We want a dancing robot toy for next season's floor range: an upright robot that looks as if it rides on two big wheels.
It is for children of three and up, on hard indoor floors, sold through ordinary toy shops.

1. Once switched on, it drives by itself at 0.15 to 0.3 m/s. When it meets a wall or a chair leg, it finds a new way without help.
2. While it drives, it dances: the upper body rocks 40 to 70 times a minute, the arms swing in opposite ways and the head nods. It has lights and sound. One switch works everything.
3. Size at most 250 mm high, 160 mm wide and 170 mm deep, arms included, at any point of the dance. Mass at most 450 g with cells.
4. It runs on 4.5 V from AA cells (IEC R6, up to 14.5 mm across and 50.5 mm long). The cells can be reached only with a tool, and the fastener must not get lost.
5. It survives a child's pull of 70 N upward on the head, 70 N sideways on a shoulder or an elbow, and a press of 110 N down on the head, wherever the dance has stopped.
6. A child will hold the body still, force the arms round and block the drive. Nothing may break, and the toy must work again when let go. With the motor blocked it must stay within the heating limits of IEC 62115.
7. We expect to sell 100,000 a year. The aim is an ex-works cost of no more than 5 US dollars, without cells.

# The design

**What stands on the floor**

The big wheels tempt me to make a balancer. At 450 g with its centre 90 mm up, a 10 degree tilt asks for 0.45 × 9.81 × 90 × sin 10° = 69 mN m at the wheels, from two geared motors with a tilt sensor and a controller. That doesn't fit a 5 dollar toy. So the big wheels are dummies, 84 mm across, and hang 5 mm clear of the floor. The toy stands on a small driven turret under the belly and on two rollers 70 mm behind it. If it tips sideways, a dummy wheel lands after about 8 degrees.

For obstacles I weigh a bump switch and a reversing circuit against a turret that swivels freely. In the turret an upright shaft drives the wheel axle through a pinion of 12 teeth and a crown gear of 17. When the wheels are held, the shaft swings the whole turret to a new heading. This needs no sensor, so it wins on cost.

The danger is that traction jams the swivel. A force F at the floor loads the two neck journals with about 3.2F and 2.2F, at radii of 2.5 and 2.15 mm. Friction then resists with 12.7µF, while the shaft turns the turret with 9F × 12/17 = 6.4F. It locks only above µ = 0.5. Greased acetal in ABS stays well below that, so the turret is acetal and the gearbox ABS.

**One motor for driving and dancing**

Separate motors for waist, shoulders and neck would add four motors and their drivers. Instead, one size 130 brushed motor does everything. On 4.5 V it gives about 0.6 mN m at 7,300 rpm. Through 38/9 × 38/12 × 20/12 × 17/12 = 31.6 to 1, the 18 mm wheels turn at 231 rpm, which is 0.22 m/s. A branch of 38/9 × (38/12)³ = 134 to 1 turns a crank at 54 rpm.

The crank's pin, 4.8 mm off centre, works in a forked lever that hangs from the torso. The torso rocks from 16 degrees back to 2 forward, mostly toward the rollers. I estimate 124 g above the waist, centred 65 mm up: 0.124 × 9.81 × 65 × sin 16° = 22 mN m. At its quickest the lever moves 0.19 degrees per degree of crank, so the crank needs about 4 mN m plus friction. With two thirds of the torque surviving four meshes, it gets 0.6 × 134 × 0.66 = 53. Rolling takes little: at 5 per cent of the weight, 0.18 N × 9 mm = 1.6 mN m, where the motor alone could give about 13.

Arms and head need no drive of their own. A mast, screwed to the gearbox, stands still inside the torso and carries it on two trunnions. As the torso rocks, the left arm's crank pin slides in a sloping track on the mast, and a link ties the right one to it. So the left arm swings about 33 degrees and the right one about 23 the opposite way. A fork on the head's post rides on the right pin and nods the head.

**What a child does to it**

A stalled motor could put 2.7 × 134 × 0.66 = 240 mN m on the crank. A face ratchet therefore sits between the last gear and the crank. Its spring presses with 10 N at a mean radius of 4 mm, and with flanks near 42 degrees and friction of 0.2 it starts to slip at about 10 × 4 × 1.35 = 54 mN m. Each shoulder has a ratchet too, which starts to give at about 70 mN m. The motor is to have its own resettable fuse, not in the model yet: it runs on 0.17 A, stalls above 0.6, and the fuse trips at 0.5. At 3.6 V the stall falls to about 0.48 A, so the fuse must trip lower.

At the ends of the rock the crank pin only slides along the fork, so the ratchet can't help there. With the torso fully back, a 110 N press acts about 22 mm behind the waist. The lever would put 2,400/30 = 80 N on the pin. So the belly's rim lands on the gearbox's roof 0.4 degrees past each end, and the roof takes about 2,400/16.5 = 145 N. An upward pull of 70 N there still goes to the pin, with 70 × 22/30 = 51 N, and bends its 3.6 mm root with about 22 MPa.

The head hangs on an acetal post whose cross beam rests near 23 mm each side. Its worst section, 9.3 mm out, is 3.6 by 5.2 mm. The press gives 55 × 13.4 = 740 N mm there, or 49 MPa; the pull gives 31. Acetal yields near 65, so the press has the thinner margin. The mast's four screws lie crosswise, and take the pull in shear. Two of them stand right under the waist and carry most of it, about 35 N each with the torso upright and more with it fully back.

A pull at the elbow bends the arm's stub where it passes the torso's wall: 70 × 37.8 = 2,650 N mm on an ABS tube of 11.4 by 7.4 mm is 22 MPa, about half of its yield. The groove's sharp corners raise that, and need a radius. A flange inside the wall stops the arm from coming out. At the shoulder, 70 × 65.2 = 4,560 N mm about the waist loads the mast, whose stress isn't worked out yet.

**Cells, lamps and wires**

The three cells lie crosswise under the tail, between turret and rollers. In the torso their 69 g would add to the rocking load and raise the centre of mass. The door hooks in at its front corners. One captive M2.5 screw holds the rear edge, in a steel nut with two lugs staked over it, so that a driver can't push it out.

The board sits beside the gearbox with the slide switch underneath. A 28 mm speaker faces down through the belly. Four LEDs light chest, tail and both wheel hubs. Only the chest lamp's pair crosses the waist, with slack. Cells, motor, speaker and lamps have plugs of different series, so no lead fits a wrong duty.

**Shells in halves**

At 100,000 a year every plastic piece is injection moulded. The shells are ABS of 1.8 mm, 1.5 in arms and rings, and 1.4 to 2.1 in the gearbox. They split on plain or stepped seams, with about a degree of draft, so that a straight pull frees most of them; the inner shoulder needs two slides for the groove behind its flange. Gears and linkage are acetal, which runs dry or greased on steel. Shafts are made from steel wire, most of them 2 mm throughout, and lie in moulded holes. One size of tapping screw, 2.3 by 8, serves in 35 places.

The gearbox is loaded in one half, closed, and given its turret and motor. It drops into the lower base, and the upper base closes over it. The torso is built face down, each piece dropping into its seat. Then the whole upper body goes down through the collar: the lever's funnel finds the crank pin wherever it stands, and the mast finds its saddle. The mast's screws go in through the barrel's open ends, which the dummy wheels then cover. For repair the same screws come out in reverse.

**Check against the brief**

- Speed and rhythm: 0.22 m/s and 54 rocks a minute by calculation; to be tested, also on tired cells. Even unloaded, 9,375 rpm would give 70 rocks, which just keeps to the limit.
- New heading at obstacles: to be tested, because it rests on greased journals.
- Dance and one switch: met, by 33 and 23 degrees of arm swing, about 15 of nod and one slide switch. Lights and sound: LEDs and speaker have their places, but the board's circuit is still to be designed. Driving and dancing can't be had separately.
- Size: met, at 220 mm high (limit 250), 141 wide over the forearms (160) and about 150 deep with the fingers forward (170).
- Mass: estimated at 370 g; to be weighed.
- Cells and door: met, by a pitch of 14.6 mm for 14.5 mm cells, 6.3 mm left for the spring at 50.5, and a captive screw.
- Pulls and press: to be tested. The head post is the first concern. The wheel axle is the second: at 45 N a wheel it sees about 45 × 4/0.785 = 230 MPa, but one end has 0.25 mm of upward play, so the other wheel can take more than its half. All 90 N on one gives 460 MPa, too much for this soft steel: it needs thicker ends or a harder grade.
- Held body, forced arms, blocked drive, heating: ratchets and turret provide for them, and the fuse is still to be added; to be tested.
- Cost: not costed; to be priced before release. One motor, no sensors, plain bearings and straight-pull moulds serve it.

Two weak spots remain. The turret's underside clears the floor by only 1.4 mm, so carpet will stop it. And both forearms come within an estimated 5 mm of the dummy wheels; a finger caught there feels what the shoulder's ratchet lets through before it jumps, an estimated 135 mN m, or 4 N at 33 mm from the shoulder. That hazard stays open: the gap must be widened past a finger or guarded.

design.py (build123d, millimetres) builds the pieces and their assembly, and ends with product, the parts list, where each made piece names the folder of its shop programs. Its other words: bodies: what moves as one, the first standing still; joins: how the copies of a body hold; joints: a tree, each at 0 in the pose drawn; holds_by: the pair that keeps a setting, or hand, or load; flexible: thin and springy; stops: copies that meet at the end of a range; loops: pins that close a linkage; couples: gears, screws, belts and cables; rolls: how it runs on the floor; cables: drawn only; order: each copy with the way it comes from, and how far; show: about six seconds of the product at work; along: threaded on before the wire is fixed; yearly: how many are made in a year; spec: the ratings, loads, sizes and flows of such a product; turn: leaves its place by turning; drives: what moves each axis; tools: tool points with their payload. Part 1 of 4:

FILE: design.py
"""Dancing robot a bump-and-go floor toy. One motor drives the turret's wheels and a crank
which rocks the torso; a fixed mast inside the torso turns that into swinging arms and a nodding head."""

import math
from functools import cache
from itertools import combinations

from build123d import *


# ---- Mouldings and their screws
WALL = 1.8  # base, torso and head
THIN = 1.5  # rings, arms, gearbox, lenses
DRAFT = 1.0
CORE_DRAFT = 0.6  # bosses, ribs and bores
SHUT_OFF = 3  # edges along which a mould's steel shuts on steel
EDGE_R = 0.3  # blunts an edge that would run out to a feather
GAP = 0.1  # between pieces that are fixed to each other
PLAY = 0.2  # on the diameter of a plain bearing
PRESS = 0.08  # a hub's bore under its shaft, whose knurl adds to it
LINE_W, LINE_DEEP = 0.6, 0.35  # panel lines
LIP_H = 1.0  # stepped seams
SCREW_D, SCREW_HEAD_D, SCREW_HEAD_H = 2.3, 4.4, 1.9  # pan-head tapping screw for plastics
SCREW_L = 8
WASHER_D, WASHER_BORE, WASHER_T = 6, 2.7, 0.5  # ISO 7089 M2.5
PILOT_D, CLEAR_D, BOSS_D = 1.9, 2.6, 4.8
PILOT_DEEP = {"tail": 12, "ring": 17, "gearbox": 15.5, "waist": 19, "chest": 8.5, "head": 9, "shoulder": 9, "stub": 8.5, "link": 6.8, "forearm": 15}
LAND = 2.8  # the straight part of a cored bore
WELL_D, WELL_TUBE_D, SEAT = 5.0, 7.4, 2.0

# ---- Base: in the product's frame; outlines are (u, v) or (u, v, corner radius)
AXIS_Z = 47  # the barrel's axis, and the level seam
BARREL_R, BARREL_END = 32.5, 43.6
BARREL_FLANGE = [(BARREL_R, 41.1), (34, 41.4), (34, 43.0)]  # radius, x: caught in the ring
APRON_R, APRON_HALF, APRON_BEVEL, APRON_Z = 29.8, 22, 4, 56
APRON_BLEND = 3
APRON_ARC, APRON_RAMP, APRON_CORNER = (72, 115), 28, 13  # where it begins and how far it runs, the slope of its lower edge, radius
APRON_PLATE = [(0, 56.4), (14.8, 56.4), (14.8, 57.8), (8.2, 66), (0, 66)]  # x, z
APRON_PLATE_Y = -28.2  # its lower edge runs out upright
SKID = [(0, -26.6), (11.5, -26.6), (14.5, -29.6), (30, -29.6), (30, -3), (0, -3)]  # x, y: raised on the belly
SKID_H = 0.8
COLLAR = [(60, 33, -23, 45), (70, 31, -19, 43.8), (80, 28.5, -15, 42.5), (89, 25.6, -12.7, 41), (99, 22, -10.8, 38.8)]  # z, half width, front, back
COLLAR_FULL = 2.4
COLLAR_RIM = [(-30, 76), (12, 98.6, 70), (55, 90.5)]  # y, z
COLLAR_OPENING = (19.3, -10.3, 36.7, 2.6)  # half width, front, back, fullness
COLLAR_BELT = [(0, 74.4), (9, 74.4), (22.5, 87.5, 8), (40, 89), (40, 105), (0, 105)]  # x, z
BELT_END, BELT_DEEP = 22.5, 0.7
TAIL_HALF, TAIL_END, TAIL_CORNER, TAIL_BOW = 38.3, 84, 12.5, 2.6
TAIL_FLOOR, TAIL_BILGE = 17.5, 10.5
SEAM_DROP = [(54, AXIS_Z, 8), (64, 41.3, 12)]  # y, z
BUMPER_FRONT, BUMPER_TOP, BUMPER_R = 50, 48, 3
HOOD_SIDE = [(8, 30), (8, 77.3), (47, 77.3, 80), (76, 69.4, 3), (84.2, 30)]  # y, z
HOOD_END = [(0, 30), (38.9, 30), (36.4, 77.6, 11), (0, 77.6)]  # x, z
HOOD_CUT_SIDE = [(45, 90), (50, 66, 10), (58.5, 48.6, 9), (67, 44), (67, 20), (100, 20), (100, 90)]
HOOD_CUT_PLAN = [(23.3, 30), (23.3, 62.5, 2), (18.2, 67.5, 2), (18.2, 100), (60, 100), (60, 30)]
POD_SIDE = [(38, 36), (38, 75.2), (74.2, 67.4), (80.2, 36)]
POD_END = [(0, 36), (36.4, 36), (32, 80), (0, 80)]
POD_R = 4.5
TAIL_PANEL = [(0, 72), (9.3, 72, 1.5), (9.8, 75.6), (12.4, 81.4), (12.4, 90), (0, 90)]  # x, y
TAIL_PANEL_STEPS = [(48.2, 0.5), (51, 1.1), (59, 1.6)]  # from this height, this deep
TAIL_SLOTS = [(0, 53, 24, 3.8, 1.2), (0, 61, 22, 3.8, 1.2), (0, 68, 19, 3, 1)] + [(s * 27.6, y, 4.4, 2.6, 0) for s in (1, -1) for y in (53.5, 58.8, 64.1)]  # x, y, wide, long, taper
CORNER_WINDOW = (18.8, 69.6, BUMPER_TOP - WALL)  # x, y and z from which the tail's corner is a lens
CORNER_PROUD, CORNER_FLANGE, CORNER_PROP = 0.2, 2, (25, 26, 75.6, 79.2)  # how far it stands out, and reaches behind the wall; x and y of the rib under it
CORNER_MESH, CORNER_FIELD = (2.4, 0.25, 1.8), (20, 49.4)  # pitch, depth and run-out; x and z from which it lies. Its grooves run out upward
SLOT_LENS = [(0, 50.1), (30.3, 50.1), (30.3, 66.4), (14, 66.4), (11, 70.2), (0, 70.2)]
LENS_FLANGE = 1.3  # behind the wall
TAIL_SCREW = (0, 74, AXIS_Z)
TAIL_LED = (0, 57, 62.3)
TURRET_Y = -7
SKIRT_R, SKIRT_Z, SKIRT_BORE = 18.3, 7.5, 16.7
ROLLER_Y, ROLLER_D, ROLLER_X, ROLLER_W = 63.6, 21, 32.6, 5.2
ROLLER_CAP = [(7, ROLLER_W), (6.6, ROLLER_W + 1), (4, ROLLER_W + 1.9, 6), (0, ROLLER_W + 2)]  # radius, from its inner face
ROLLER_EDGE, ROLLER_HUB, ROLLER_WEB = 1.2, (2.6, 1.2), 2  # the hub's radius and how far it stands out
ROLLER_PIN_X, ROLLER_PIN_HEAD = (23.3, 38), (3, 0.8)
ROLLER_RIBS, ROLLER_RIB_TOP = [(23.4, 26.4), (28, 30)], 13.2
ROLLER_SADDLE = (25, 29.3)  # between these the pin's bearing is open upward, before and behind them downward
ROLLER_BAR = (31, 4.3, 7.4)  # half length, half width, underside
RING = [(0, 39.2), (32.7, 39.2), (42, 40.3, 8), (42, 57, 7.6), (34.8, 59, THIN / 2), (34.3, 61), (29.8, 64.6), (0, 68)]  # radius, x
RING_INNER_R, RING_LENS_R = 32.7, 28.5
RING_RIB = [(27.8, 59.6), (35, 58.7), (33, 61.2), (27.8, 60.8)]  # behind the lens
RING_SCREW_X, RING_SCREW_Y, RING_SCREW_Z = 49.5, 32, 5
RING_KEY = 2.0
SIDE_LENS = [(0, 61.05), (29.7, 61.05), (29.7, 62.3), (28.4, 62.3), (28.3, 64.5), (26.9, 64.4), (24, 62.7), (12, 66.4, 75), (0, 66.4)]
SIDE_LENS_INSIDE = [(0, 60), (26.9, 60), (26.8, 62.5), (24, 60.8), (12, 64.5, 73), (0, 64.5)]
SIDE_LENS_RAYS, SIDE_LENS_FACETS = 32, 16  # cut in its outer face
RAY_STARTS, RAY_END, FACET_R = (2.5, 8, 5, 8), 23, (24.6, 27.8)
SIDE_LED, LED_WALL_Y = (39.6, 16, 43), 11.6  # in a notch of a bulkhead, which reaches so far forward

# ---- Battery bay for three IEC R6 cells, switch, board and speaker
CELL_D, CELL_L, CELL_PITCH = 14.3, 50.3, 14.6
BAY_Y, BAY_HALF, CELL_Z = 35.3, 27.3, 26.4
BAY_CRADLE = 40  # a channel follows its cell so many degrees each way, and then blends into the roof
CELL_YS = [BAY_Y + k * CELL_PITCH for k in (-1, 0, 1)]
CONTACT_T, CONTACT_X, CONTACT_W, CONTACT_Z = 0.5, 28.7, 10.6, (19.2, 31.4)
DIMPLE_D, DIMPLE_H = 2.6, 0.6  # meets a cell's plus, or centres a spring
CONTACT_TAG_W, CONTACT_TAG_Z, CONTACT_TAG_HOLE, CONTACT_TAG_END = 3, 39, 1.2, 1.6
CELL_SPRING = (5, 0.5, 5, 10.5)  # outside, wire, active coils, free length
CELL_SPRING_L = 2 * CONTACT_X - DIMPLE_H - CELL_L
DOOR_T, DOOR_TOP, DOOR_SWING, DOOR_TILT = 2, 19, 0.5, 16  # the room before its front edge, and the angle at which its tabs are hooked in
DOOR_SCREW, DOOR_BOSS_D, NUT_Z = (0, 62), 8.6, 22.2
CAPTIVE_D, CAPTIVE_PITCH, CAPTIVE_L, CAPTIVE_THREAD_L, CAPTIVE_WAIST_D, CAPTIVE_HEAD = 2.5, 0.45, 8, 3, 1.8, (5, 2.1)  # DIN 7964 M2.5: its thread is driven through the door, and can't drop back
CAPTIVE_HOLE_D, NUT_AF, NUT_H = 2.1, 5, 2  # ISO 4032 M2.5
NUT_BOSS_TOP = NUT_Z + NUT_H + 0.5
NUT_LUG_W, NUT_LUG_END = 3, 4  # two lugs on the nut's boss: their width, and the x of their outer faces
NUT_LUG_MOULDED, NUT_LUG_STAKED = (3.1, 1.6), (1.6, 0.4)  # the x of their inner faces, and their height above the boss
DOOR = [(0, 12.6), (29.6, 12.6, 1), (29.6, 57.8, 1), (5, 57.8, 1), (5, 66, 4), (0, 66)]
DOOR_RIBS, DOOR_RIB_T, DOOR_RIB_HALF = [(14.2, 1.9), *((BAY_Y + k * CELL_PITCH / 2, 3) for k in (-1, 1)), (56.3, 2.8)], 1.1, 26.4  # y and height: they lie between the cells
DOOR_TAB_X, DOOR_TAB_W, DOOR_TAB_T, DOOR_TAB_L = 24.2, 5.6, 1.6, 1.8
DOOR_LEDGE = Vector(11.4, 19.2)  # y and z of the edge that the tabs hook over
SWITCH_AT = (-31.4, -13.5, 31.9)  # the switch hangs under the board
SWITCH_L, SWITCH_W, SWITCH_H, SWITCH_TRAVEL = 12.7, 6.9, 8, 4
SWITCH_LEVER, SWITCH_PIN_PITCH, SWITCH_PIN_HOLE = (4, 3, 4), 4.7, 1.6
SWITCH_POCKET = (9, 14, 21.1)  # wide, long, ceiling
KNOB, KNOB_Z, KNOB_PLAY = (6.4, 5.6, 8), 15.7, 0.5
KNOB_WINGS = (4.4, 9.4, 1)  # long, span, thick: they lie over the pocket's ceiling, so that the knob can't be pulled off
BOARD_AT, BOARD, BOARD_T = (-31.5, -6.5, SWITCH_AT[2]), (24, 35), 1.6
BOARD_HOLES, BOARD_HOLE_D = [(-8, -12.5), (3.5, 7)], 2.7
PLUGS = {"cells": (8.7, -12.9, 2.5), "motor": (8.7, 0.6, 2), "speaker": (10.2, 14.3, 1.25),
         **{f"lamp {k + 1}": (-9.2, -3.3 + 5.8 * k, 1.5) for k in range(4)}}  # x, y, and the pitch of two pins along y, one series for each duty; the lamps' are reached through the barrel's end
PLUG_H, WIRE_D = 7, 0.9
WIRE_FENCE, WIRE_FENCE_Z = (-17, -9, 25.6, 26.9), (32.4, 55)  # x and y: keeps the leads out of the waist lever
SPEAKER_AT = (35.5, -6, 25.8)
SPEAKER_D, SPEAKER_H, SPEAKER_RIM, SPEAKER_RIM_H = 28, 5, 2, 0.6
SPEAKER_TRAY, SPEAKER_FLOOR, SPEAKER_CUP, SPEAKER_TAG_R = 2.6, 22, 13.5, 8.9
GRILLE_D, GRILLE_PITCH, GRILLE_X, GRILLE_ROWS = 2.6, 4, 31.5, (3, 4)
LED_D, LED_FLANGE_D, LED_H, LED_LEGS, LED_PITCH = 5, 5.8, 8.6, 4, 2.5

# ---- Gear train, module 0.5; places are (y, z) of crosswise shafts
MODULE, PRESSURE_ANGLE, SHIFT, ADDENDUM, BACKLASH = 0.5, 20, 0.3, 0.9, 0.1
FOOT_MODULE, AXLE_CROWN_TEETH = 0.6, 17  # the last stage, in the turret, has coarser teeth
MOTOR_TEETH, WHEEL_TEETH, PINION_TEETH, CROWN_TEETH = 9, 38, 12, 20
WHEEL_W, PINION_W, WEB_DEEP, HUB_D = 2, 6, 0.8, 4.6
GATE_PIP_D, WEB_GATE_R, CLUTCH_GATE_R = 1.6, 4, 6.3  # the wheels are gated on a pip on their web, clear of teeth and thrust faces
SHAFT_D, SHAFT_END, SHAFT_PLAY, END_PLAY = 2, 0.25, 0.1, 0.15
HUB_FLOOR = 0.9  # of a blind hub, which is pressed on until its shaft bottoms
STAGE = MODULE * (WHEEL_TEETH + PINION_TEETH) / 2
MOTOR_STAGE = MODULE * (WHEEL_TEETH + MOTOR_TEETH) / 2
WAIST_Y, WAIST_Z = 15, 82.5
LEAN = (-16, 2)  # the torso's range; forward is positive
OVERRUN = 0.4  # degrees past each end of that range, at which the belly's rim meets the gearbox's roof
CRANK_Z = 52
CRANK_AT = Vector(WAIST_Y + (WAIST_Z - CRANK_Z) * math.tan(math.radians(sum(LEAN) / 2)), CRANK_Z)
THROW = (Vector(WAIST_Y, WAIST_Z) - CRANK_AT).length * math.sin(math.radians((LEAN[1] - LEAN[0]) / 2))
CRANK_ANGLE = math.degrees(math.acos((WAIST_Y - CRANK_AT.X) / THROW))  # the pin stands under the waist
SECOND_AT = Vector(TURRET_Y, 40)
FIRST_AT = SECOND_AT + Vector(STAGE, 0).rotate(Axis.Z, 135)
MOTOR_AT = FIRST_AT + Vector(MOTOR_STAGE, 0).rotate(Axis.Z, 58)
THIRD_AT = SECOND_AT + ((CRANK_AT - SECOND_AT).normalized() * STAGE).rotate(Axis.Z, math.degrees(math.acos((CRANK_AT - SECOND_AT).length / 2 / STAGE)))
GEARS = [(FIRST_AT, 13.3), (SECOND_AT, 10.3), (THIRD_AT, 7.3)]  # and the x at which wheel and pinion meet
MOTOR_D, MOTOR_FLATS, MOTOR_L, MOTOR_CAP, MOTOR_TAGS = 20.1, 15.1, 25, 5, 3  # size 130
MOTOR_BOSS_D, MOTOR_BOSS_H, MOTOR_SHAFT_L, MOTOR_TAG_R = 6.1, 1.6, 9, 6.6
MOTOR_PINION_X, MOTOR_PINION_BORE = (10.4, 15.4), 1.95
MOTOR_HOOK_W, MOTOR_BARB, MOTOR_END_PLAY, MOTOR_SLEEVE_L = 3.6, 0.5, 0.25, 12  # a hook is so wide at its tip, and widens toward its root
CASE = [(-17.2, 68.3, 2.5), (-27.6, 53.2, 10), (-27.6, 40, 10), (-14.5, 20.6, 2.5), (10.5, 20.6, 2.5), (10.5, 40.2, 2), (24, 40.2, 11), (24, 55, 4), (34.5, 65.5, 2.5)]  # below its roof
ROOF_STOPS, ROOF_Z = ((20, 13), (-17, -24.5)), 73.6  # from and to how far behind the waist the belly's rim lands, leaning back and forward; the height between
SADDLE = [(2.9, 65, 0.9), (19.1, 65, 0.9), (19.6, 70.4), (21.4, 76), (1.1, 76), (2.9, 71.4)]  # the pocket for the mast's foot, with its lead-in
CASE_X, CASE_WALL, RIGHT_CHEEK = (-8.5, 17.3), 1.4, 2.1  # the right side wall is thicker: its feet reach farther out
CASE_SCREWS, CASE_TIES = [(-19, 35), (5.5, 27), (24.6, 66)], [(214, 3.6), (0, 4.2), (180, 4.6)]  # the way and reach from a boss to its wall
CASE_SPIGOT = 1.4  # the bosses reach so far into the other half, and key it
CASE_FEET = [Vector(-12, -24.2, 43), Vector(-14.4, 6.8, 30), Vector(20.5, -24.2, 43), Vector(20.5, 6.8, 30)]
CASE_ROOT_R = 0.6  # clears the base's posts and the screws' heads
FOOT_HALF, FOOT_T, FOOT_GUSSET = 3.2, 3, (1.6, 10)  # the gusset's thickness and height
NECK_D, NECK_TOP_D, NECK_TOP, NECK_RIB = 5, 4.3, 28.3, (26.4, 29.6)  # the turret's two journals, thin and far apart, so that it swings under traction
NECK_BOSS_D, NECK_BOSS_Z = 8, 17.7  # the lower bearing reaches down into the turret's top
GEAR_SHAFT_X = (-7.3, 16.1)
CROWN_ROLLING, CROWN_DISC = (0.98, 1.06, 1.13, 1.19), 1.2  # radii of a crown's teeth, as parts of its pitch radius
CROWN_REACH, CROWN_TIP, CROWN_LAND = 1.15, 0.75, 0.3  # in modules: from the pitch line to the root and to the tip, and the least width there
CROWN_ROOT, AXLE_CROWN_X = (module * (PINION_TEETH / 2 + SHIFT + CROWN_REACH) for module in (MODULE, FOOT_MODULE))  # from the pinion's axis
UPPER_CROWN_Z, CROWN_TOP = SECOND_AT.Y - CROWN_ROOT, MODULE * (SHIFT + CROWN_REACH + CROWN_TIP)  # its hub ends level with its teeth
CLUTCH_X, RATCHET_TEETH, RATCHET_R, RATCHET_H = 1.6, 12, (3.2, 4.8), 0.7
CLUTCH_HALF_X = (CLUTCH_X + WHEEL_W + RATCHET_H, 9.5)
CLUTCH_SPRING = (5.2, 0.6, 4, 9.6)  # outside, wire, active coils, free length
CRANK_HUB_D, CRANK_HUB_X, CRANK_DISC_D, CRANK_DISC_X, CRANK_PIN_X = 6, -5, 15, (-10.4, -8.8), -14.6
PIN_D = 3.6  # of all three cranks
CRANK_SHAFT_HEAD, CRANK_JOURNAL_D, CLUTCH_SEAT_D = (5, 1), 3.5, 2.4  # the clutch half passes over the crank's seat, and is pressed home to the journal

# ---- Turret
WHEEL_D, WHEEL_RIM_D, WHEEL_X, TYRE_GRIP = 18, 14.6, (6.8, 10.8), 0.2
WHEEL_HUB_X, AXLE_FLOAT = 11.5, {1: 0.06, -1: 0.4}  # play at the hubs' outer faces: the left one takes the crown gear's thrust, the right one runs free
TURRET_R, TURRET_TOP, TURRET_WALL, TURRET_COVER_T = 16, 20, 1.3, 2.6
TURRET_WELL_D, TURRET_WELL_Z = 9.2, 17.2  # round its neck
CROWN_WELL_WALL = 1.1
TURRET_SCREWS = [(-1, 10.3), (-1, -10.3)]
AXLE_L, AXLE_LIFT = 28, 0.25  # one end can rise, so that its wheel slips first
AXLE_BODY_D, AXLE_BODY_X = 3, (-WHEEL_X[0], 2.4)  # a wheel and the crown gear are pressed home to its shoulders, the other wheel to the crown gear
FOOT_PINION_Z = (11.3, 15.5)

# ---- Torso: about the waist's axis. Rows are z, half width, depth in front, depth behind, fullness in front and behind
CHEST = ((7, 19.4, 26.6, 17.8, 3.1, 2.5), (15, 20.8, 30, 18.4, 3.1, 2.5), (21, 23.1, 31.8, 19.3, 3.1, 2.5), (28, 26.8, 33.4, 21.5, 3.1, 2.5),
         (36, 31, 35.2, 25.3, 3.1, 2.6), (45, 34.2, 36.4, 28.8, 2.9, 2.6), (54, 35.6, 35.6, 31.2, 2.6, 2.7), (62, 35.8, 31.2, 31.6, 2.5, 2.7),
         (70, 35.2, 23.8, 29, 2.6, 2.8), (76, 33.8, 17.2, 23.6, 2.7, 2.9), (80, 31.8, 11.8, 17.4, 2.8, 3), (83, 28.2, 5.8, 8.8, 3, 3), (84, 24, 1.8, 2.6, 3, 3))
BELLY = ((-7, 18, 23.2, 19, 2.5, 2.4), (0, 18.3, 24.5, 20.2, 2.5, 2.4), (6, 18.4, 24.6, 20.2, 2.5, 2.4), (11, 18.4, 24.1, 18.8, 2.5, 2.4),
         (16, 18.5, 23.2, 16.8, 2.5, 2.4), (25, 18.9, 22, 16.2, 2.5, 2.4))
BELLY_RIM_RISE = 1.3  # of its lower edge at the seam, inside the collar
CHEST_HEM = {-1: [(0, 14.4), (8.4, 14.4), (13, 10.6, 2), (18.5, 14.5, 4), (20, 18), (45, 18)], 1: [(0, 18), (45, 18)]}  # x, z
NECKLINE = {-1: [(0, 60.8), (16, 60.8, 11), (19.6, 80), (20.5, 82, 2), (25, 90)], 1: [(0, 75), (17.5, 75, 5), (19.6, 80), (20.5, 82, 2), (25, 90)]}
NECKLINE_BLEND = 1.5
BIB = [(-31, 54), (-13, 75, 30), (-5, 79.6, 12), (13, 79.6, 24), (34, 62)]  # y, z
BIB_PLAN = [(0, -27.6), (11, -27.6), (18.2, -22), (20.6, -10), (20.6, 12), (18, 20), (0, 20)]  # x, y
BIB_TAB = (24, 4, 77.6, 79.0)  # reach, half length, underside, top
NECK = (11.5, -15.3, 12.7, 2.5)  # half width, front, back, fullness
SHOULDER_Z, NOD_Z = 65.2, 74
SHOULDER_BOSS_X = 39.5
SHOULDER_BOSS = [(0, 31.5), (11.2, 31.5), (9.5, SHOULDER_BOSS_X - 0.4), (6, SHOULDER_BOSS_X), (0, SHOULDER_BOSS_X)]  # radius, x
CHEST_LENS_D, CHEST_LENS_Z, CHEST_LENS_R, CHEST_LENS_Y, CHEST_LENS_TILT = 25, 35.2, 36, -37.2, 11
CHEST_LENS_MESH, CHEST_HALO_D, CHEST_RAYS = 2.4, 32.4, 16
BREAST_LENS = [(22.9, 65, 1), (14.8, 52.6, 1.5), (21, 44, 6), (23, 38.6, 1.5), (27, 40, 3), (31, 50, 14), (30.4, 60.3, 1)]  # x, z
CHEST_LENS_FLANGE = [(0, 21), (7, 21), (14.5, 28), (14.5, 37), (23, 37), (25.5, 48), (25.5, 63), (22.6, 66.4), (13, 55), (0, 55)]
BREAST_LENS_BACK = [(-23.5, 34), (-20, 50), (-18, 61), (-18, 68), (0, 68), (0, 32)]  # y, z
CHEST_LED = (0, -26.6, CHEST_LENS_Z)
CHEST_LINES = {-1: [[(15, 35.2), (24, 35.2), (31, 32.5)], [(10.5, 24.6), (26, 26)], [(12, 42.9), (19, 46.6)], [(25.5, 64.6), (27, 72), (27.5, 86)]],
               1: [[(0, 31), (30, 31)], [(0, 24), (26, 24)], [(22.3, 67), (27.5, 68.5), (28, 73.6)], [(27.5, 80.5), (27.5, 86)]]}
TORSO_LIP_Z = (23, 68)
CHEST_VENTS = [(30, z) for z in (64.5, 67.3, 70.1)]
PACK_SIDE = [(10, 31), (10, 76), (26.5, 75.2, 2), (38.6, 64, 3), (27, 41), (18, 31)]  # y, z
PACK_BOW = 50  # it is turned about an upright axis so far in front
PACK_END = [(0, 30), (18, 30), (22.6, 58, 20), (22, 80), (0, 80)]  # x, z
PACK_LOUVRES, PACK_LOUVRE = (72, 69.4, 66.8), (18.5, 1.8, 1.3)  # their floors; half width, height and depth
PACK_RAIL, PACK_RAIL_Z = (2.6, 0.7), 47  # along its sides: width and height; where they end
PACK_FAN_Z, PACK_FAN_D, PACK_BLADES, PACK_NICHE, PACK_RIBS = 54, 11.4, 8, (6.8, 41, 60.6, 0.9), (9, 12, 15)
TORSO_SCREWS = [(27.8, 0, 76.5), (7.5, 6, 7.4)]  # x, where boss and well meet, z
SOCKET_BAR, SOCKET_WALL = (2.4, 5.4, 9.5), 1.3  # thickness, height and reach of a T-head
SOCKET_STEM, LEAD_IN = 4, 0.5
SEAT_FLARE = 32  # the front's shoulder seats open so far, for the arms come in aslant

# ---- Linkage inside the torso
MAST_T, MAST_RIM, TRACK_X, TRACK_LEAD = 2, 1.4, 4.4, 3.2
MAST_RIBS, MAST_RIB_X = {1: [(0, 3), (7, 42), (14, 54)], -1: [(0, 3), (5.3, 32.5)]}, 3.5
MAST = [(-12, -17.4, 1), (4, -17.4, 1), (6, 4, 10), (20, 39, 10), (24, 55, 3), (24, 59), (5.5, 66), (1, 42, 20), (-6, 6, 10), (-12, -11, 3)]
MAST_SCREWS, MAST_WEB_TOPS = [(WAIST_Y - 9, 69), (WAIST_Y, 69)], [(-3.1, -0.8), (0, -2.4)]  # from both sides; a web ties each boss to the crossbar
LUG_T = 2.5  # the saddle's two cheeks, between which the mast stands
TRUNNION_D, TRUNNION_X, CROSSBAR_D, CROSSBAR_X, CROSSBAR_BORE = 6, 18, 8.6, 14.3, 3.2
LEVER_X, LEVER_TOP, LEVER_REACH, LEVER_EYE_D, LEVER_PRONG = -12.4, 18.7, 42.5, 14.2, 5
LEVER_FUNNEL = 6.3  # the fork's mouth is so long, and wide enough to find the crank's pin wherever it stands
LEFT_SWING, ARM_CRANK_R = 29, 8.5
LINK_AT, LINK_X, LINK_RIM, LINK_BOSS_X = Vector(14, 38), (1.9, 4.3), 1.6, 6  # the right arm's link, and its boss on the mast
LINK_GUIDE, TRACK_FLOOR_X = [(6, 60), (26, 58)], 1.4  # a rib keeps the link on its pin, and the left pin backs the mast when a forced arm bends it
PIVOT_D, PIVOT_L, PIVOT_HEAD_D, PIVOT_THREAD_L, PIVOT_PITCH = 4, 2.7, 6.4, 6, 0.9  # the shouldered tapping screw that it turns on
ARM_CRANK_X, ARM_CRANK_D, ARM_CRANK_BORE = (8.1, 10.3), 9.6, 6.6
DETENT_X, DETENT_R, DETENT_POST_D = 30.4, (2.9, 4.4), 4.6  # a face ratchet between each crank and its arm
DETENT_SPRING, DETENT_SPRING_L = (6.2, 0.7, 3, 8.7), 6  # outside, wire, active coils, free length; fitted
DETENT_POST_X = DETENT_X - THIN - DETENT_SPRING_L
CRANK_RIB_X, CRANK_RIB_Z, POST_RIB_X = (10.6, 12.4), (58, 71.4), (21.6, 24.6)
NECK_WEB_X, NECK_WEB_Z = (12.8, 14.2), 62.5  # under the bib: it shuts a crank's fork from the front
POST_AXLE_D, POST_FORK_X, POST_PRONG = 3.4, (-7.2, -4.6), 2.2
FORK_SLANT, FORK_REACH, FORK_SPRING = -30, 3.5, (6, 1.8, 210)  # the fork hangs on a C spring: mean radius, thickness, arc
HEAD_OVERRUN, NECK_STOP_Y = 0.6, (7, 20)  # degrees past each end of the nod, at which the head's sockets land on the neck's rim, between these places
POST_BEAM = [(SOCKET_BAR[0] / 2, 1.9, -2.1, 14), (9.3, 1.82, -2, 3.2), (21.4, 1.7, -1.8, 1.8)]  # x, half thickness, underside, top

# ---- Head: about the ears' axis
HEAD_RISE, HEAD_TILT = 32.3, 3
SKULL = ((-24.2, 10.5, 11, 9, 2.3, 2.2), (-23.9, 15, 16.4, 13, 2.3, 2.2), (-22.6, 18.8, 20.8, 16.4, 2.4, 2.3), (-19.5, 22.6, 24.4, 20, 2.45, 2.3),
         (-14, 26.2, 27, 23.6, 2.55, 2.3), (-9, 28.4, 27.8, 25.9, 2.55, 2.3), (-3, 30.2, 27.4, 27.6, 2.55, 2.3), (3, 30.7, 27, 28.3, 2.5, 2.3),
         (9, 29.9, 26.8, 27.8, 2.45, 2.3), (14, 27.8, 25.7, 25.6, 2.35, 2.25), (19, 23.9, 22.2, 22, 2.2, 2.2), (23, 18.4, 17.3, 16.8, 2.1, 2.1),
         (25.8, 11.4, 11, 10.6, 2, 2), (27.2, 3.4, 3.4, 3.4, 2, 2))
CREST_TOP, CREST_HALF, CREST_R = 31.2, (4.8, 8.4), {-1: 40, 1: 25.5}
CREST_ARC = {-1: 30, 1: 78}
CREST_FRONT, CREST_HOLE = ((-21.5, 17), (-13.5, 33)), (3.8, 25.2, -15.6)  # hole: size, height, floor
FACE = [(-40, 29), (-22.9, 15.7), (-11.6, 6.5), (-12.5, -4.7), (-18.7, -10.8), (-16.6, -19.2), (-3, -20), (-2, -30), (-40, -30)]  # y, z
BROW = [(0, 12.2), (7.8, 12.2), (14, 15.8), (14, 40), (0, 40)]
FACE_DEEP = 0.6
VISOR = [(0, 9), (6.3, 9), (11.4, 11.8, 0.6), (22.6, 7.6, 0.8), (22, -1.5, 14), (16.6, -8.8, 1.2), (8, -8.8, 1.5), (4.6, -7, 1.5), (0, -7)]
VISOR_FLANGE = 1.2
MOUTH, MOUTH_DEEP = [(0, -15.1), (7.6, -15.1, 0.6), (6.2, -19.1, 0.8), (0, -19.1)], 1.1
HEAD_BAND = [(0, 6.8), (35, 5), (35, -1.6), (22, -2.6, 3), (16.5, -6.4, 3), (0, -7.7)]  # y, z
NAPE = [(2.5, -30), (3.5, -20), (11, -12.5, 10), (22, -10), (35, -9.6), (35, -30)]
HEAD_LINES = {-1: (13.7, 15.9), 1: (12.3, 6.6)}  # x, and the z of their lower ends
HEAD_SCREWS = [(0, -3, 21.2), (20.2, -4, -12), (-20.2, -4, -12)]
HEAD_SOCKET_Z = -13.8
NECK_HOLE = (12.1, -16.2, 16.2, 2.5)
EAR = [(0, 25.4), (10.2, 25.4), (10.2, 26.4), (8.9, 26.7), (8.8, 31, 1), (6.2, 34.4, 0.8), (0, 34.6)]  # radius, x
EAR_INSIDE = [(0, 20), (7.6, 20), (7.4, 30.6, 1), (5.4, 33.1, 0.5), (0, 33.2)]
EAR_D, EAR_FLANGE_X = 2 * EAR[3][0], (EAR[1][1], EAR[2][1])
EAR_FLAT = 9.5  # on its flange: keeps its line in step with the head's seam

# ---- Arms: the left one, about the shoulder's axis; x = 0 is its seam
ARM_X, ARM_R = 53.5, 17.2
UPPER_ARM_L, UPPER_ARM_TILT = 37.8, -30
ARM_POSE = {1: 2, -1: 0}
ELBOW = Vector(0, 0, -UPPER_ARM_L).rotate(Axis.X, UPPER_ARM_TILT)
SHOULDER = {1: [(0, 0), (ARM_R, 0), (16.6, 12.4, 7.5), (0, 13)], -1: [(0, 0), (ARM_R, 0), (16.7, 12, 6), (0, 12)]}  # radius, |x|
SHOULDER_CAP_D, SHOULDER_CAP_X, SHOULDER_RAYS, SHOULDER_RAY_R = 15.4, 14, 16, (8.4, 11.6)
SHOULDER_SCREWS = [(0, 0, 12), (-6.9, 0, -12)]  # the second passes through the upper arm, and takes a pull on it
LOCATOR_T, LOCATOR_TIP, SHOULDER_LOCATORS = 1, 1.5, (30, 150, 210, 330)
FOREARM_LOCATORS = [((-36, 13.5), (-36, 17)), ((-36, -13.5), (-36, -17)), ((-22, -13), (-22, -17)), ((-13.6, -6.6), (-9, -7.6))]  # y, z from its axis
STUB_D, STUB_JOURNAL_D, STUB_BORE = 13.6, 11.4, 7.4
STUB_FLANGE_D, STUB_FLANGE_X = 13.5, (DETENT_X + RATCHET_H, 32.7)  # inside the torso's wall
SHOULDER_RIBS, SHOULDER_RIB_X = 8, 8.2  # round the stub
UPPER_ARM = [(0, -6.8), (6.8, -6.6, 4.6), (6.8, 6.6, 4.6), (0, 6.8)]  # x, across
UPPER_ARM_LOCATORS = (19, 28)  # ribs across it, so far from the shoulder
ELBOW_CAP_D, ELBOW_RING_D = 11.4, 14.4
FOREARM = [(0, -52.6), (12, -51.8, 7), (16.7, -44, 14), (17.2, -26.5, 40), (13, -13.4, 11), (6, -9.2, 9), (0, -8.8)]  # radius, y
CUFF = [(-44, 0), (-44, 20), (-40, 20), (-40, 7), (-37.5, 4.5), (-37.5, 0)]  # y, z from the forearm's axis
FOREARM_SCREW_Y = -42.6
HAND_X = 1.5  # the hand's seam
WRIST, WRIST_FLANGE = (4.2, 5.6), (7.4, 1.6)  # half thickness and half height; the flange's half height and length
PALM = [(-52.7, 1.2, 5.8, 9), (-55, 1.4, 7.3, 11), (-58.5, 1, 7.4, 11.7), (-62.5, 0.6, 6, 11.4), (-66, 0.3, 4, 10.4), (-69, 0.2, 1.8, 9)]  # y, z of the middle, half thickness, half height
FINGERS = [(8, -73.2, 7.2), (3.1, -75.2, 2.7), (-1.8, -74.8, -1.7), (-7, -72.6, -6)]  # z of the root, y and z of the tip
FINGER_ROOT, FINGER_R = -61, 2.8  # the fingers lie in the seam's plane
KNUCKLES = (4.9, -57.4, 0.62)  # where the ridges on the hand's back begin: x from the seam, y, and their spread
THUMB = ((-58, 6.5), (-61, 16.2), 5.3, 3)  # root, tip and their radii
PALM_CREASES = [[(-62.6, 6), (-60.5, 4.4), (-58, 2.8), (-55.6, 2.2)], [(-62.2, 2.4), (-59.4, -1.4), (-56, -3)], [(-64.4, 4.6), (-63.6, -1.5), (-63.8, -6.4)]]  # y, z
HAND_PEGS, HAND_PEG_D = [(-70.5, 2.8), (-70, -6.2)], 1.6

ADD, CUT, KEEP = Mode.ADD, Mode.SUBTRACT, Mode.INTERSECT
X, Y, Z = Vector(1, 0, 0), Vector(0, 1, 0), Vector(0, 0, 1)
FRONT, BACK, LEFT, RIGHT = -1, 1, 1, -1
BARREL_AXIS = Plane((0, 0, AXIS_Z), x_dir=Y, z_dir=X)


# ======== Features that many pieces share ========

def slope(degrees):
    return math.tan(math.radians(degrees))


def polar(radius, degrees):
    return Vector(radius, 0).rotate(Axis.Z, degrees)


def both(half):
    """A whole outline from its half, which begins and ends on u = 0."""
    return [p for p in half if p[0]] + [(-p[0], *p[1:]) for p in half[::-1] if p[0]]


def oblong(u0, u1, v0, v1, radius=0):
    return [(u0, v0, radius), (u1, v0, radius), (u1, v1, radius), (u0, v1, radius)]


def outline(points, grow=0.0, fixed=lambda a, b: False):
    """The closed wire through the corners, its sides moved outward by grow, except those that are fixed."""
    corners = [Vector(p[0], p[1]) for p in points]
    pairs = list(zip(corners, corners[1:] + corners[:1]))
    turn = math.copysign(1, sum(a.cross(b).Z for a, b in pairs))
    sides = [((b - a).normalized(), 0 if fixed(a, b) else grow) for a, b in pairs]
    runs = []
    for k, corner in enumerate(corners):
        (a, by_a), (b, by_b) = sides[k - 1], sides[k]
        sine = a.cross(b).Z
        corner = corner + (a.cross(Z) * by_a * turn if abs(sine) < 1e-9 else (a * by_b - b * by_a) * (turn / sine))
        radius = points[k][2] if len(points[k]) > 2 else 0
        if not radius:
            runs.append([corner])
            continue
        radius, half = max(radius + math.copysign(1, sine) * turn * grow, 0.2), math.acos(a.dot(b)) / 2
        reach = radius * math.tan(half)
        runs.append([corner - a * reach, corner + (b - a).normalized() * radius * (1 / math.cos(half) - 1), corner + b * reach])
    edges = []
    for run, following in zip(runs, runs[1:] + runs[:1]):
        edges += [Edge.make_three_point_arc(*run)] if len(run) > 1 else []
        edges += [Edge.make_line(run[-1], following[0])] if (following[0] - run[-1]).length > 1e-6 else []
    return Wire(edges)


def prism(plane, points, start, end, grow=0.0, draft=0.0):
    """The outline extruded along the plane's normal; with draft it narrows from start to end."""
    first = plane.offset(start) * outline(points, grow)
    if not draft:
        return Solid.extrude(Face(first), plane.z_dir * (end - start))
    return Solid.make_loft([first, plane.offset(end) * outline(points, grow - abs(end - start) * slope(draft))], ruled=True)


def side_prism(points, x0=-70, x1=70, **more):
    return prism(Plane.YZ, points, x0, x1, **more)


def front_prism(points, y0, y1, **more):
    return prism(Plane.XZ, points, -y0, -y1, **more)


def plan_prism(points, z0, z1, **more):
    return prism(Plane.XY, points, z0, z1, **more)


def block(x0, x1, y0, y1, z0, z1):
    return plan_prism(oblong(x0, x1, y0, y1), z0, z1)


def turned(points, plane=Plane.XY, grow=0.0, arc=360, open_end=False):
    """The profile (radius, height) revolved about the plane's normal, from its x direction on."""
    wire = outline(points, grow, lambda a, b: a.X == b.X == 0 or open_end and a.Y == b.Y == 0)
    return plane * Solid.revolve(Face(Plane.XZ * wire), arc, Axis.Z)


def peg(at, way, d, length, draft=0.0):
    """A round peg or hole; with draft it narrows from at onward."""
    plane = Plane(at, z_dir=way)
    return Solid.make_cone(d / 2, d / 2 - length * slope(draft), length, plane) if draft else Solid.make_cylinder(d / 2, length, plane)


def stud(at, way, d, length):
    """A pin or journal with draft and a chamfered end; d is its middle's diameter."""
    root, tip = (d / 2 + s * length / 2 * slope(CORE_DRAFT) * (length > 3) for s in (1, -1))
    return turned([(0, 0), (root, 0), (tip, length - 0.3), (tip - 0.3, length), (0, length)], Plane(at, z_dir=way))


def slot(a, b, width):
    """The corners of a round-ended slot from a to b."""
    a, b = Vector(a), Vector(b)
    along = (b - a).normalized() * width / 2
    across = along.cross(Z)
    return [(p.X, p.Y, width / 2) for p in (a - along + across, b + along + across, b + along - across, a - along - across)]


def stripe(points, width=LINE_W):
    """The corners of a narrow band along a line."""
    line = [Vector(p) for p in points]
    normals = [(b - a).normalized().cross(Z) for a, b in zip(line, line[1:])]
    shifts = [(m + n) * (width / 2 / (1 + m.dot(n))) for m, n in zip(normals[:1] + normals, normals + normals[-1:])]
    return [(p.X, p.Y) for p in [p + s for p, s in zip(line, shifts)] + [p - s for p, s in zip(line, shifts)][::-1]]


def mesh_lines(centre, reach, pitch, width, turn):
    """The corners of the grooves of a lens's mesh."""
    count = int(reach / pitch)
    return [stripe([Vector(centre) + polar(k * pitch, way + 90) + polar(end, way) for end in (-reach, reach)], width) for way in (turn, turn + 90) for k in range(-count, count + 1)]


def flipped(points):
    return [(-p[0], *p[1:]) for p in points]


def oval(z, half, front, back, full, grow=0.0):
    """A level section between an ellipse (full = 2) and a rectangle."""
    middle, deep, points = (front + back) / 2, (back - front) / 2 + grow, []
    for k in range(32):
        c, s = math.cos(k * math.pi / 16), math.sin(k * math.pi / 16)
        reach = (abs(c) ** full + abs(s) ** full) ** (-1 / full)
        points.append((c * reach * (half + grow), middle + s * reach * deep, z))
    return Wire([Edge.make_spline(points[8:] + points[:8], periodic=True, parameters=list(range(33)))])


def oval_tube(size, z0, z1, grow=0.0, draft=0.0):
    return Solid.make_loft([oval(z0, *size, grow), oval(z1, *size, grow - abs(z1 - z0) * slope(draft))], ruled=True)


def meeting(edges, *bodies):
    """Those edges along which the bodies' surfaces meet."""
    surfaces = [Shell(body.faces()) for body in bodies]
    return [e for e in edges if all(s.distance_to(e @ 0.5) < 0.001 for s in surfaces)]


def end_face(body, way):
    return max(body.faces(), key=lambda face: face.center().dot(way))


def rooted(body, way, radius):
    """The body with a fillet to the wall that its end toward way stands on."""
    foot = end_face(body, way)
    wall = peg(foot.center(), way, 2 * foot.bounding_box().diagonal, THIN)
    with BuildPart() as root:
        add([body, wall])
        fillet(meeting(root.edges(), foot), radius)
        add(wall, mode=CUT)
    return root.part


def boss(at, way, length=60):
    """A screw boss, from its face toward the wall that it stands on."""
    return peg(at, way, BOSS_D, length, -CORE_DRAFT)


def pilot(at, way, depth):
    """The boss's cored hole, with a lead-in."""
    r = PILOT_D / 2
    return turned([(0, -0.1), (r + 0.3, -0.1), (r, 0.4), (r - depth * slope(CORE_DRAFT), depth), (0, depth)], Plane(at, z_dir=way))


def well_tube(at, way, length=60):
    """The tube round a sunk screw, from the face that meets the boss toward the outside."""
    return peg(at, way, WELL_TUBE_D, length, -DRAFT)


def well(at, way, length=60, grow=0.0):
    """The room for a sunk screw and its driver."""
    profile = [(0, -0.1), (CLEAR_D / 2, -0.1), (CLEAR_D / 2, SEAT), (WELL_D / 2, SEAT), (WELL_D / 2 + length * slope(DRAFT), length), (0, length)]
    return turned(profile, Plane(at, z_dir=way), grow)


def rim(form, way, start, end):
    """The form's face on the parting plane through the origin, extruded from start to end along way."""
    faces = [f for f in form.faces().filter_by(GeomType.PLANE) if abs(f.center().dot(way)) < 1e-3 and abs(f.normal_at().dot(way)) > 0.99]
    return Part([Solid.extrude(f.translate(way * start), way * (end - start)) for f in faces])


def lip(form, way, wall):
    """The tongue of a stepped seam; way points toward the other half."""
    return rim(form(wall / 2 + GAP / 2), way, -0.3, LIP_H) - rim(form(wall - GAP), way, -1, 2)


def rebate(form, way, wall):
    return rim(form(wall / 2 - GAP / 2), way, -LIP_H - GAP, 1)


def lead_in(points, y, side):
    """The chamfer round a pocket whose mouth lies at y, and which runs toward side."""
    return front_prism(points, y - side * GAP, y + side * (LEAD_IN + GAP), grow=GAP + LEAD_IN, draft=40)


def socket(x, z, side):
    """The tube that takes one end of a T-head, and the room in it."""
    thick, high, _ = SOCKET_BAR
    room = oblong(x - thick / 2, x + thick / 2, z - high / 2, z + high / 2, 0.2)
    start = side * (SOCKET_STEM + GAP)
    return (front_prism(room, start, side * 45, grow=SOCKET_WALL, draft=-CORE_DRAFT),
            front_prism(room, start - side, side * 45, grow=GAP, draft=CORE_DRAFT) + lead_in(room, start, side))


def t_head(z, stem):
    """The corners of a T-head on its stem, y and z."""
    _, high, reach = SOCKET_BAR
    return [(SOCKET_STEM, stem), (SOCKET_STEM, z - high / 2), (reach, z - high / 2, 0.8), (reach, z + high / 2, 0.8),
            (-reach, z + high / 2, 0.8), (-reach, z - high / 2, 0.8), (-SOCKET_STEM, z - high / 2), (-SOCKET_STEM, stem)]


def led_socket(at, way, length):
    """The tube on a lens in which a 5 mm LED is glued, whose flange lies at at; and the room in it."""
    r, dome = (LED_D + GAP) / 2, LED_H - LED_D / 2 + 0.1
    room = [(0, 0), (r + 0.08, 0), (r, dome - LAND), (r, dome), (r - 0.1, LED_H + 0.3), (0, LED_H + 0.3)]
    return peg(Vector(at) + way * 1.1, way, LED_D + 2.2, length, -DRAFT), turned(room, Plane(at, z_dir=way))

def eased(rows, count):
    """Rows at even steps, on curves that pass through the given ones and never overshoot them."""
    steps = [math.hypot(b[0] - a[0], max(abs(v - u) for u, v in zip(a[1:4], b[1:4]))) for a, b in zip(rows, rows[1:])]
    rates = [[(v - u) / h for u, v in zip(a, b)] for a, b, h in zip(rows, rows[1:], steps)]
    slopes = [rates[0], *([2 * p * q / (p + q) if p * q > 0 else 0 for p, q in zip(a, b)] for a, b in zip(rates, rates[1:])), rates[-1]]
    out = []
    for i in range(count):
        s, k = i * sum(steps) / (count - 1), 0
        while k < len(steps) - 1 and s > steps[k]:
            s, k = s - steps[k], k + 1
        t, h = s / steps[k], steps[k]
        out.append([(1 + 2 * t) * (1 - t) ** 2 * a + t * (1 - t) ** 2 * h * p + t * t * (3 - 2 * t) * b + t * t * (t - 1) * h * q
                    for a, b, p, q in zip(rows[k], rows[k + 1], slopes[k], slopes[k + 1])])
    return out


@cache
def skin(rows, side, inset=0.0):
    """The front or back half of a sculpted body, lofted through its rows and drafted from y = 0; inset moves its surface inward."""
    net, spans = [], 16
    for z, half, front, back, full_front, full_back in eased(rows, min(2 * len(rows) - 3, 19)):
        deep, full = (front, full_front) if side == FRONT else (back, full_back)
        net.append([])
        for k in range(spans + 1):
            c, s = math.cos(k * math.pi / spans), math.sin(k * math.pi / spans) if 0 < k < spans else 0
            reach = (abs(c) ** full + s ** full) ** (-1 / full)
            net[-1].append(Vector(c * reach * (half - s * reach * deep * slope(2 * DRAFT)), side * s * reach * deep, z))
    sections = []
    for i, row in enumerate(net):
        points = []
        for k, point in enumerate(row):
            up = net[min(i + 1, len(net) - 1)][k] - net[max(i - 1, 0)][k]
            along = row[k + 1] - row[k - 1] if 0 < k < spans else Y * side * (-1 if k else 1)
            out = along.cross(up).normalized() * side
            if i in (0, len(net) - 1):  # a closed end sinks as a whole, an open one stays level
                flat = abs(row[0].X - net[i - 1 if i else 1][0].X) > 2 * abs(up.Z)
                out = Vector(out.X, out.Y, math.copysign(1, out.Z)) if flat else Vector(out.X, out.Y, 0) / math.hypot(out.X, out.Y) ** 2
            points.append(point - out * inset)
        ends = [(points[1] - points[0]).length * Vector(-slope(2 * DRAFT), way * side, 0) for way in (1, -1)]
        sections.append(Edge.make_spline(points, ends, parameters=list(range(spans + 1)), scale=False))
    surface = Shell.make_loft([Wire([s]) for s in sections]).face()
    low, high = [min(surface.edges(), key=lambda e: (e @ 0.5 - s @ 0.5).length) for s in (sections[0], sections[-1])]
    chords = [Edge.make_line(e @ 0, e @ 1) for e in (low, high)]
    seams = [e for e in surface.edges() if e not in (low, high)]
    faces = [Face(Wire(edges)) for edges in ([low, chords[0]], [high, chords[1]], seams + chords)]
    return Solid(Shell([surface, *faces])).fix()


# ======== Base ========

def barrel(inset):
    """The barrel with its end flanges; inside, a bore that runs out at both ends."""
    if inset:
        return peg((-70, 0, AXIS_Z), X, 2 * (BARREL_R - inset), 140)
    half = [*BARREL_FLANGE, (BARREL_R - 3, BARREL_END + 0.3), (0, BARREL_END + 0.3)]
    return turned([(r, -x) for r, x in half[::-1]] + half, BARREL_AXIS)


def under_seam(rise=0.0):
    return side_prism([(-50, AXIS_Z), *SEAM_DROP, (100, SEAM_DROP[-1][1]), (100, -10), (-50, -10)], -80, 80, grow=rise)


def tail_plan(front):
    corner = (TAIL_END - TAIL_BOW, TAIL_CORNER)
    return [(-TAIL_HALF, front), (TAIL_HALF, front), (TAIL_HALF, *corner), (0, TAIL_END, 300), (-TAIL_HALF, *corner)]


@cache
def collar(inset):
    return Solid.make_loft([oval(*row, COLLAR_FULL, -inset * 1.06) for row in COLLAR])


def over_rim(drop=0.0):
    return side_prism([*COLLAR_RIM, (COLLAR_RIM[-1][0], 120), (COLLAR_RIM[0][0], 120)], grow=drop)


def apron(inset):
    """The scoop in the barrel's front, below the collar."""
    wide = APRON_HALF + APRON_BEVEL * 2
    with BuildPart() as scoop:
        add(turned([(APRON_R, -APRON_HALF), (2 * BARREL_R - APRON_R, -wide), (2 * BARREL_R - APRON_R, wide), (APRON_R, APRON_HALF)],
                   Plane((0, 0, AXIS_Z), x_dir=Y.rotate(Axis.X, APRON_ARC[0]), z_dir=X), inset, APRON_ARC[1]))
        ramp = Plane((0, -APRON_R + 1.4, APRON_Z), x_dir=X, z_dir=(-Y).rotate(Axis.X, APRON_RAMP))
        add(prism(ramp, [(-wide + 2, 0, APRON_CORNER), (wide - 2, 0, APRON_CORNER), (wide + 2, 50), (-wide - 2, 50)], -60, 20, inset), mode=KEEP)
    return scoop.part


def scooped_barrel(inset):
    with BuildPart() as body:
        add(barrel(inset))
        add(apron(inset), mode=CUT)
        if not inset:
            fillet([e for e in body.edges() if abs(e.center().X) < BARREL_R and e.center().Z > AXIS_Z and e.center().Y < 0], APRON_BLEND)
    return body.part


@cache
def hood(inset):
    return side_prism(HOOD_SIDE, grow=-inset) & front_prism(both(HOOD_END), 0, 100, grow=-inset)


@cache
def pod(inset):
    """The tail's sunk flanks and corners."""
    with BuildPart() as flanks:
        add(side_prism(POD_SIDE, grow=-inset))
        add(front_prism(both(POD_END), 0, 100, grow=-inset), mode=KEEP)
        fillet(flanks.edges(), POD_R - inset)
    return flanks.part


@cache
def tail_top(inset):
    with BuildPart() as tail:
        add(hood(inset))
        for plan in (HOOD_CUT_PLAN, flipped(HOOD_CUT_PLAN)):
            add(side_prism(HOOD_CUT_SIDE, grow=inset) & plan_prism(plan, 90, 15, grow=inset + 1, draft=3), mode=CUT)
        add(pod(inset))
    return tail.part


@cache
def upper_form(inset):
    with BuildPart() as form:
        add(plan_prism(tail_plan(BUMPER_FRONT), 36, BUMPER_TOP - inset, grow=0.25 - inset, draft=DRAFT))  # bumper
        fillet([e for e in form.edges().group_by(Axis.Z)[-1] if e.center().Y > 55], BUMPER_R - inset)
        bodies = tail_top(inset), scooped_barrel(inset), collar(inset)
        for body in bodies:
            add(body)
        if not inset:
            fillet([e for pair in combinations(bodies, 2) for e in meeting(form.edges(), *pair) if (e @ 0.5).Z > HOOD_SIDE[0][1] + 1], WALL / 2)
    return form.part


def tail_slots(grow=0.0):
    return [plan_prism([(x + u, y + v, r) for u, v, r in both([((wide + taper) / 2, -long / 2, 0.5), ((wide - taper) / 2, long / 2, 0.5)])], 64, 80, grow=grow)
            for x, y, wide, long, taper in TAIL_SLOTS]


def corner_window(side, grow=0.0):
    x, y, z = CORNER_WINDOW
    return plan_prism(oblong(side * x, side * 50, y, 95), z - GAP, 80, grow=grow + 0.2, draft=DRAFT)


def corner_seat(side):
    """The lens enters it from below, and wedges behind the bumper."""
    seat = corner_window(side) & pod(-CORNER_PROUD - GAP)
    low, high = seat.bounding_box().min, seat.bounding_box().max
    return seat + plan_prism(oblong(low.X, high.X, low.Y - POD_R, high.Y, POD_R), low.Z, SEAM_DROP[-1][1], draft=-DRAFT)


def make_upper_base():
    with BuildPart() as base:
        add(upper_form(0))
        with BuildPart(mode=CUT):
            add(upper_form(WALL))
            add([plan_prism(both(TAIL_PANEL), z - WALL, 80, grow=1, draft=-DRAFT) - hood(THIN + deep) for z, deep in TAIL_PANEL_STEPS[1:]], mode=CUT)  # the wall follows the panel
            add(boss(TAIL_SCREW, Z), mode=CUT)
            add(plan_prism(oblong(-0.6, 0.6, TAIL_SCREW[1], 90), AXIS_Z + 2, 80, draft=-CORE_DRAFT), mode=CUT)  # ties the boss to the wall
        add(under_seam(), mode=CUT)
        add(lower_hull(WALL / 2 - GAP) & under_seam(LIP_H + GAP) & block(-40, 40, -50, 100, 30, 60), mode=CUT)  # rebate
        add(pilot(TAIL_SCREW, Z, PILOT_DEEP["tail"]), mode=CUT)
        add(over_rim(), mode=CUT)
        add(oval_tube(COLLAR_OPENING, 97, 80, draft=-DRAFT), mode=CUT)
        add(front_prism(both(COLLAR_BELT), -30, BELT_END) - collar(BELT_DEEP), mode=CUT)
        add(block(-40, 40, BELT_END + 1, 50, COLLAR_BELT[-3][1] - 0.5, 104) - collar(LINE_DEEP), mode=CUT)
        add(front_prism(both(APRON_PLATE), APRON_PLATE_Y, -21) & (barrel(BARREL_R - APRON_R - 0.4) - barrel(BARREL_R - APRON_R + 0.5)))
        for z, deep in TAIL_PANEL_STEPS:
            add((plan_prism(both(TAIL_PANEL), BUMPER_TOP, 80, draft=-DRAFT) & block(-20, 20, 60, 90, z, 80)) - hood(deep), mode=CUT)
        add(tail_slots(), mode=CUT)
        add([corner_seat(LEFT), corner_seat(RIGHT)], mode=CUT)
        for side in (LEFT, RIGHT):  # notches for the rings' keys
            add(block(side * 41, side * 45, -RING_KEY / 2 - GAP, RING_KEY / 2 + GAP, AXIS_Z + BARREL_R + GAP, 90), mode=CUT)
    return base.part


def corner_grooves(turn):
    """The lines of a corner lens's mesh that run one way: each is a ledge, which the mould can leave."""
    (pitch, deep, run), (top, foot), (x, z) = CORNER_MESH, (on_case(p, 0) for p in POD_SIDE[2:]), CORNER_FIELD
    back = Plane(top + (foot - top) / 3 + X * CORNER_PROP[1], x_dir=X, z_dir=X.cross(foot - top))
    ledges = [back.location * Rot(0, 0, turn) * (Plane.XZ.offset(k * pitch) * Face(outline(oblong(-12, 12, CORNER_PROUD - deep, 1)))) for k in range(-4, 5)]
    return [Solid.extrude(ledge, (Z + Y * slope(DRAFT)) * run) & block(x, 40, 70, 90, z, 80) for ledge in ledges]


def make_left_corner_lens():
    with BuildPart() as lens:
        add(pod(-CORNER_PROUD) & corner_window(LEFT, -GAP / 2))
        add(pod(WALL + GAP / 2) & corner_window(LEFT, CORNER_FLANGE))  # flange
        add([pod(WALL + LENS_FLANGE), pod(THIN) & corner_window(LEFT, -LENS_FLANGE)], mode=CUT)
        add(block(0, 50, 60, 90, 30, CORNER_WINDOW[2]), mode=CUT)
        for turn in (45, -45):
            add(corner_grooves(turn), mode=CUT)
    return lens.part


def make_right_corner_lens():
    return mirror(make_left_corner_lens(), Plane.YZ)


def under_slot_lens(inset=0.0):
    deep = WALL + LENS_FLANGE + inset
    return tail_top(deep) + side_prism(POD_SIDE, -40, 40, grow=-deep - GAP)


def make_slot_lens():
    tube, room = led_socket(TAIL_LED, Z, 14)
    with BuildPart() as lens:
        add(plan_prism(both(SLOT_LENS), 62, 80, grow=0.2, draft=DRAFT))
        add(tail_top(WALL + GAP / 2), mode=KEEP)
        add([bar & tail_top(0.5) for bar in tail_slots(-GAP)])
        add(under_slot_lens() - tube, mode=CUT)
        add(room, mode=CUT)
    return lens.part


@cache
def lower_hull(inset):
    with BuildPart() as hull:
        add(plan_prism(tail_plan(9), AXIS_Z + 3, TAIL_FLOOR + inset, grow=0.1 - inset, draft=DRAFT))
        fillet([e for e in hull.edges().group_by(Axis.Z)[0] if e.center().Y > 15], TAIL_BILGE - inset)
        tail = hull.part
        add(barrel(inset))
        if not inset:
            fillet(meeting(hull.edges(), tail, barrel(0)), WALL / 2)
    return hull.part


def bay(grow=0.0, longer=0.0):
    """Three channels for the cells, open below."""
    half, low, roof, r = 1.5 * CELL_PITCH + 0.15, TAIL_FLOOR - 3, CONTACT_Z[1], CELL_PITCH / 2 + GAP
    apex, mouth_half = CELL_Z + r / math.cos(math.radians(BAY_CRADLE)), half + (roof - low) * slope(CORE_DRAFT)
    foot, blend = (apex - roof) / slope(BAY_CRADLE), THIN + WALL / 2
    channels = [corner for y in CELL_YS for corner in ((y - foot, roof, blend), (y, apex, r), (y + foot, roof, blend))]
    section = [(BAY_Y - mouth_half, low), (BAY_Y - half, roof, THIN / 2), *channels, (BAY_Y + half, roof, THIN / 2), (BAY_Y + mouth_half, low)]
    with BuildPart() as room:
        add(side_prism(section, -40, 40, grow=grow))
        add(plan_prism(oblong(-BAY_HALF - longer, BAY_HALF + longer, 0, 70), low, 40, grow=grow + 0.2, draft=CORE_DRAFT), mode=KEEP)
    return room.part


def contact_places():
    """Side, middle and width of the two end contacts and the two bridges."""
    return [(side, BAY_Y + side * y, width) for y, width in ((-CELL_PITCH, CONTACT_W), (CELL_PITCH / 2, CONTACT_W + CELL_PITCH)) for side in (LEFT, RIGHT)]


def door_recess(grow=0.0):
    places = [(x, y - DOOR_SWING * (y < BAY_Y), *r) for x, y, *r in both(DOOR)]
    return plan_prism(places, 5, DOOR_TOP + grow, grow=2 * PLAY + grow, draft=DRAFT)


def switch_pocket(grow=0.0):
    (x, y, _), (wide, long, ceiling) = SWITCH_AT, SWITCH_POCKET
    return plan_prism(oblong(x - wide / 2, x + wide / 2, y - long / 2, y + long / 2, 2), 10, ceiling + grow, grow=grow + 0.2, draft=DRAFT)


def knob_slot():
    (x, y, _), (long, wide, _) = SWITCH_AT, KNOB
    u, v = wide / 2 + KNOB_PLAY, (long + SWITCH_TRAVEL) / 2 + KNOB_PLAY
    return plan_prism(oblong(x - u, x + u, y - v, y + v, 0.8), SWITCH_POCKET[2] - 0.5, 26)


@cache
def lower_form(inset):
    half, wide, floor = ROLLER_BAR
    thin = inset * THIN / WALL
    skirt = peg((0, TURRET_Y, SKIRT_Z - bool(inset)), Z, 2 * (SKIRT_R - inset * (SKIRT_R - SKIRT_BORE) / WALL), 22, -CORE_DRAFT)
    bar = plan_prism(oblong(-half, half, ROLLER_Y - wide, ROLLER_Y + wide), floor + thin, 24, grow=-thin, draft=-DRAFT)
    with BuildPart() as form:
        add(lower_hull(inset))
        add([skirt, bar])
        if inset:
            fillet(meeting(form.edges(), end_face(bar, -Z)), THIN / 2)
        else:
            fillet([e for body in (skirt, bar) for e in meeting(form.edges(), body, lower_hull(0))], WALL / 2)
        for side in (LEFT, RIGHT):  # wheel arches
            add(peg((side * (half + 0.6 - thin), ROLLER_Y, ROLLER_D / 2), X * side - Z * slope(DRAFT), ROLLER_D + 2 + 2 * thin, 12), mode=CUT)
        add([switch_pocket(thin * 0.95), door_recess(thin)], mode=CUT)
        add(bay(thin, bool(inset) * (CONTACT_X + CONTACT_T - BAY_HALF)), mode=CUT)
    return form.part


def over_tab(side, y0, y1, z0, z1, **more):
    return plan_prism(oblong(side * (DOOR_TAB_X - DOOR_TAB_W / 2), side * (DOOR_TAB_X + DOOR_TAB_W / 2), y0, y1), z0, z1, **more)
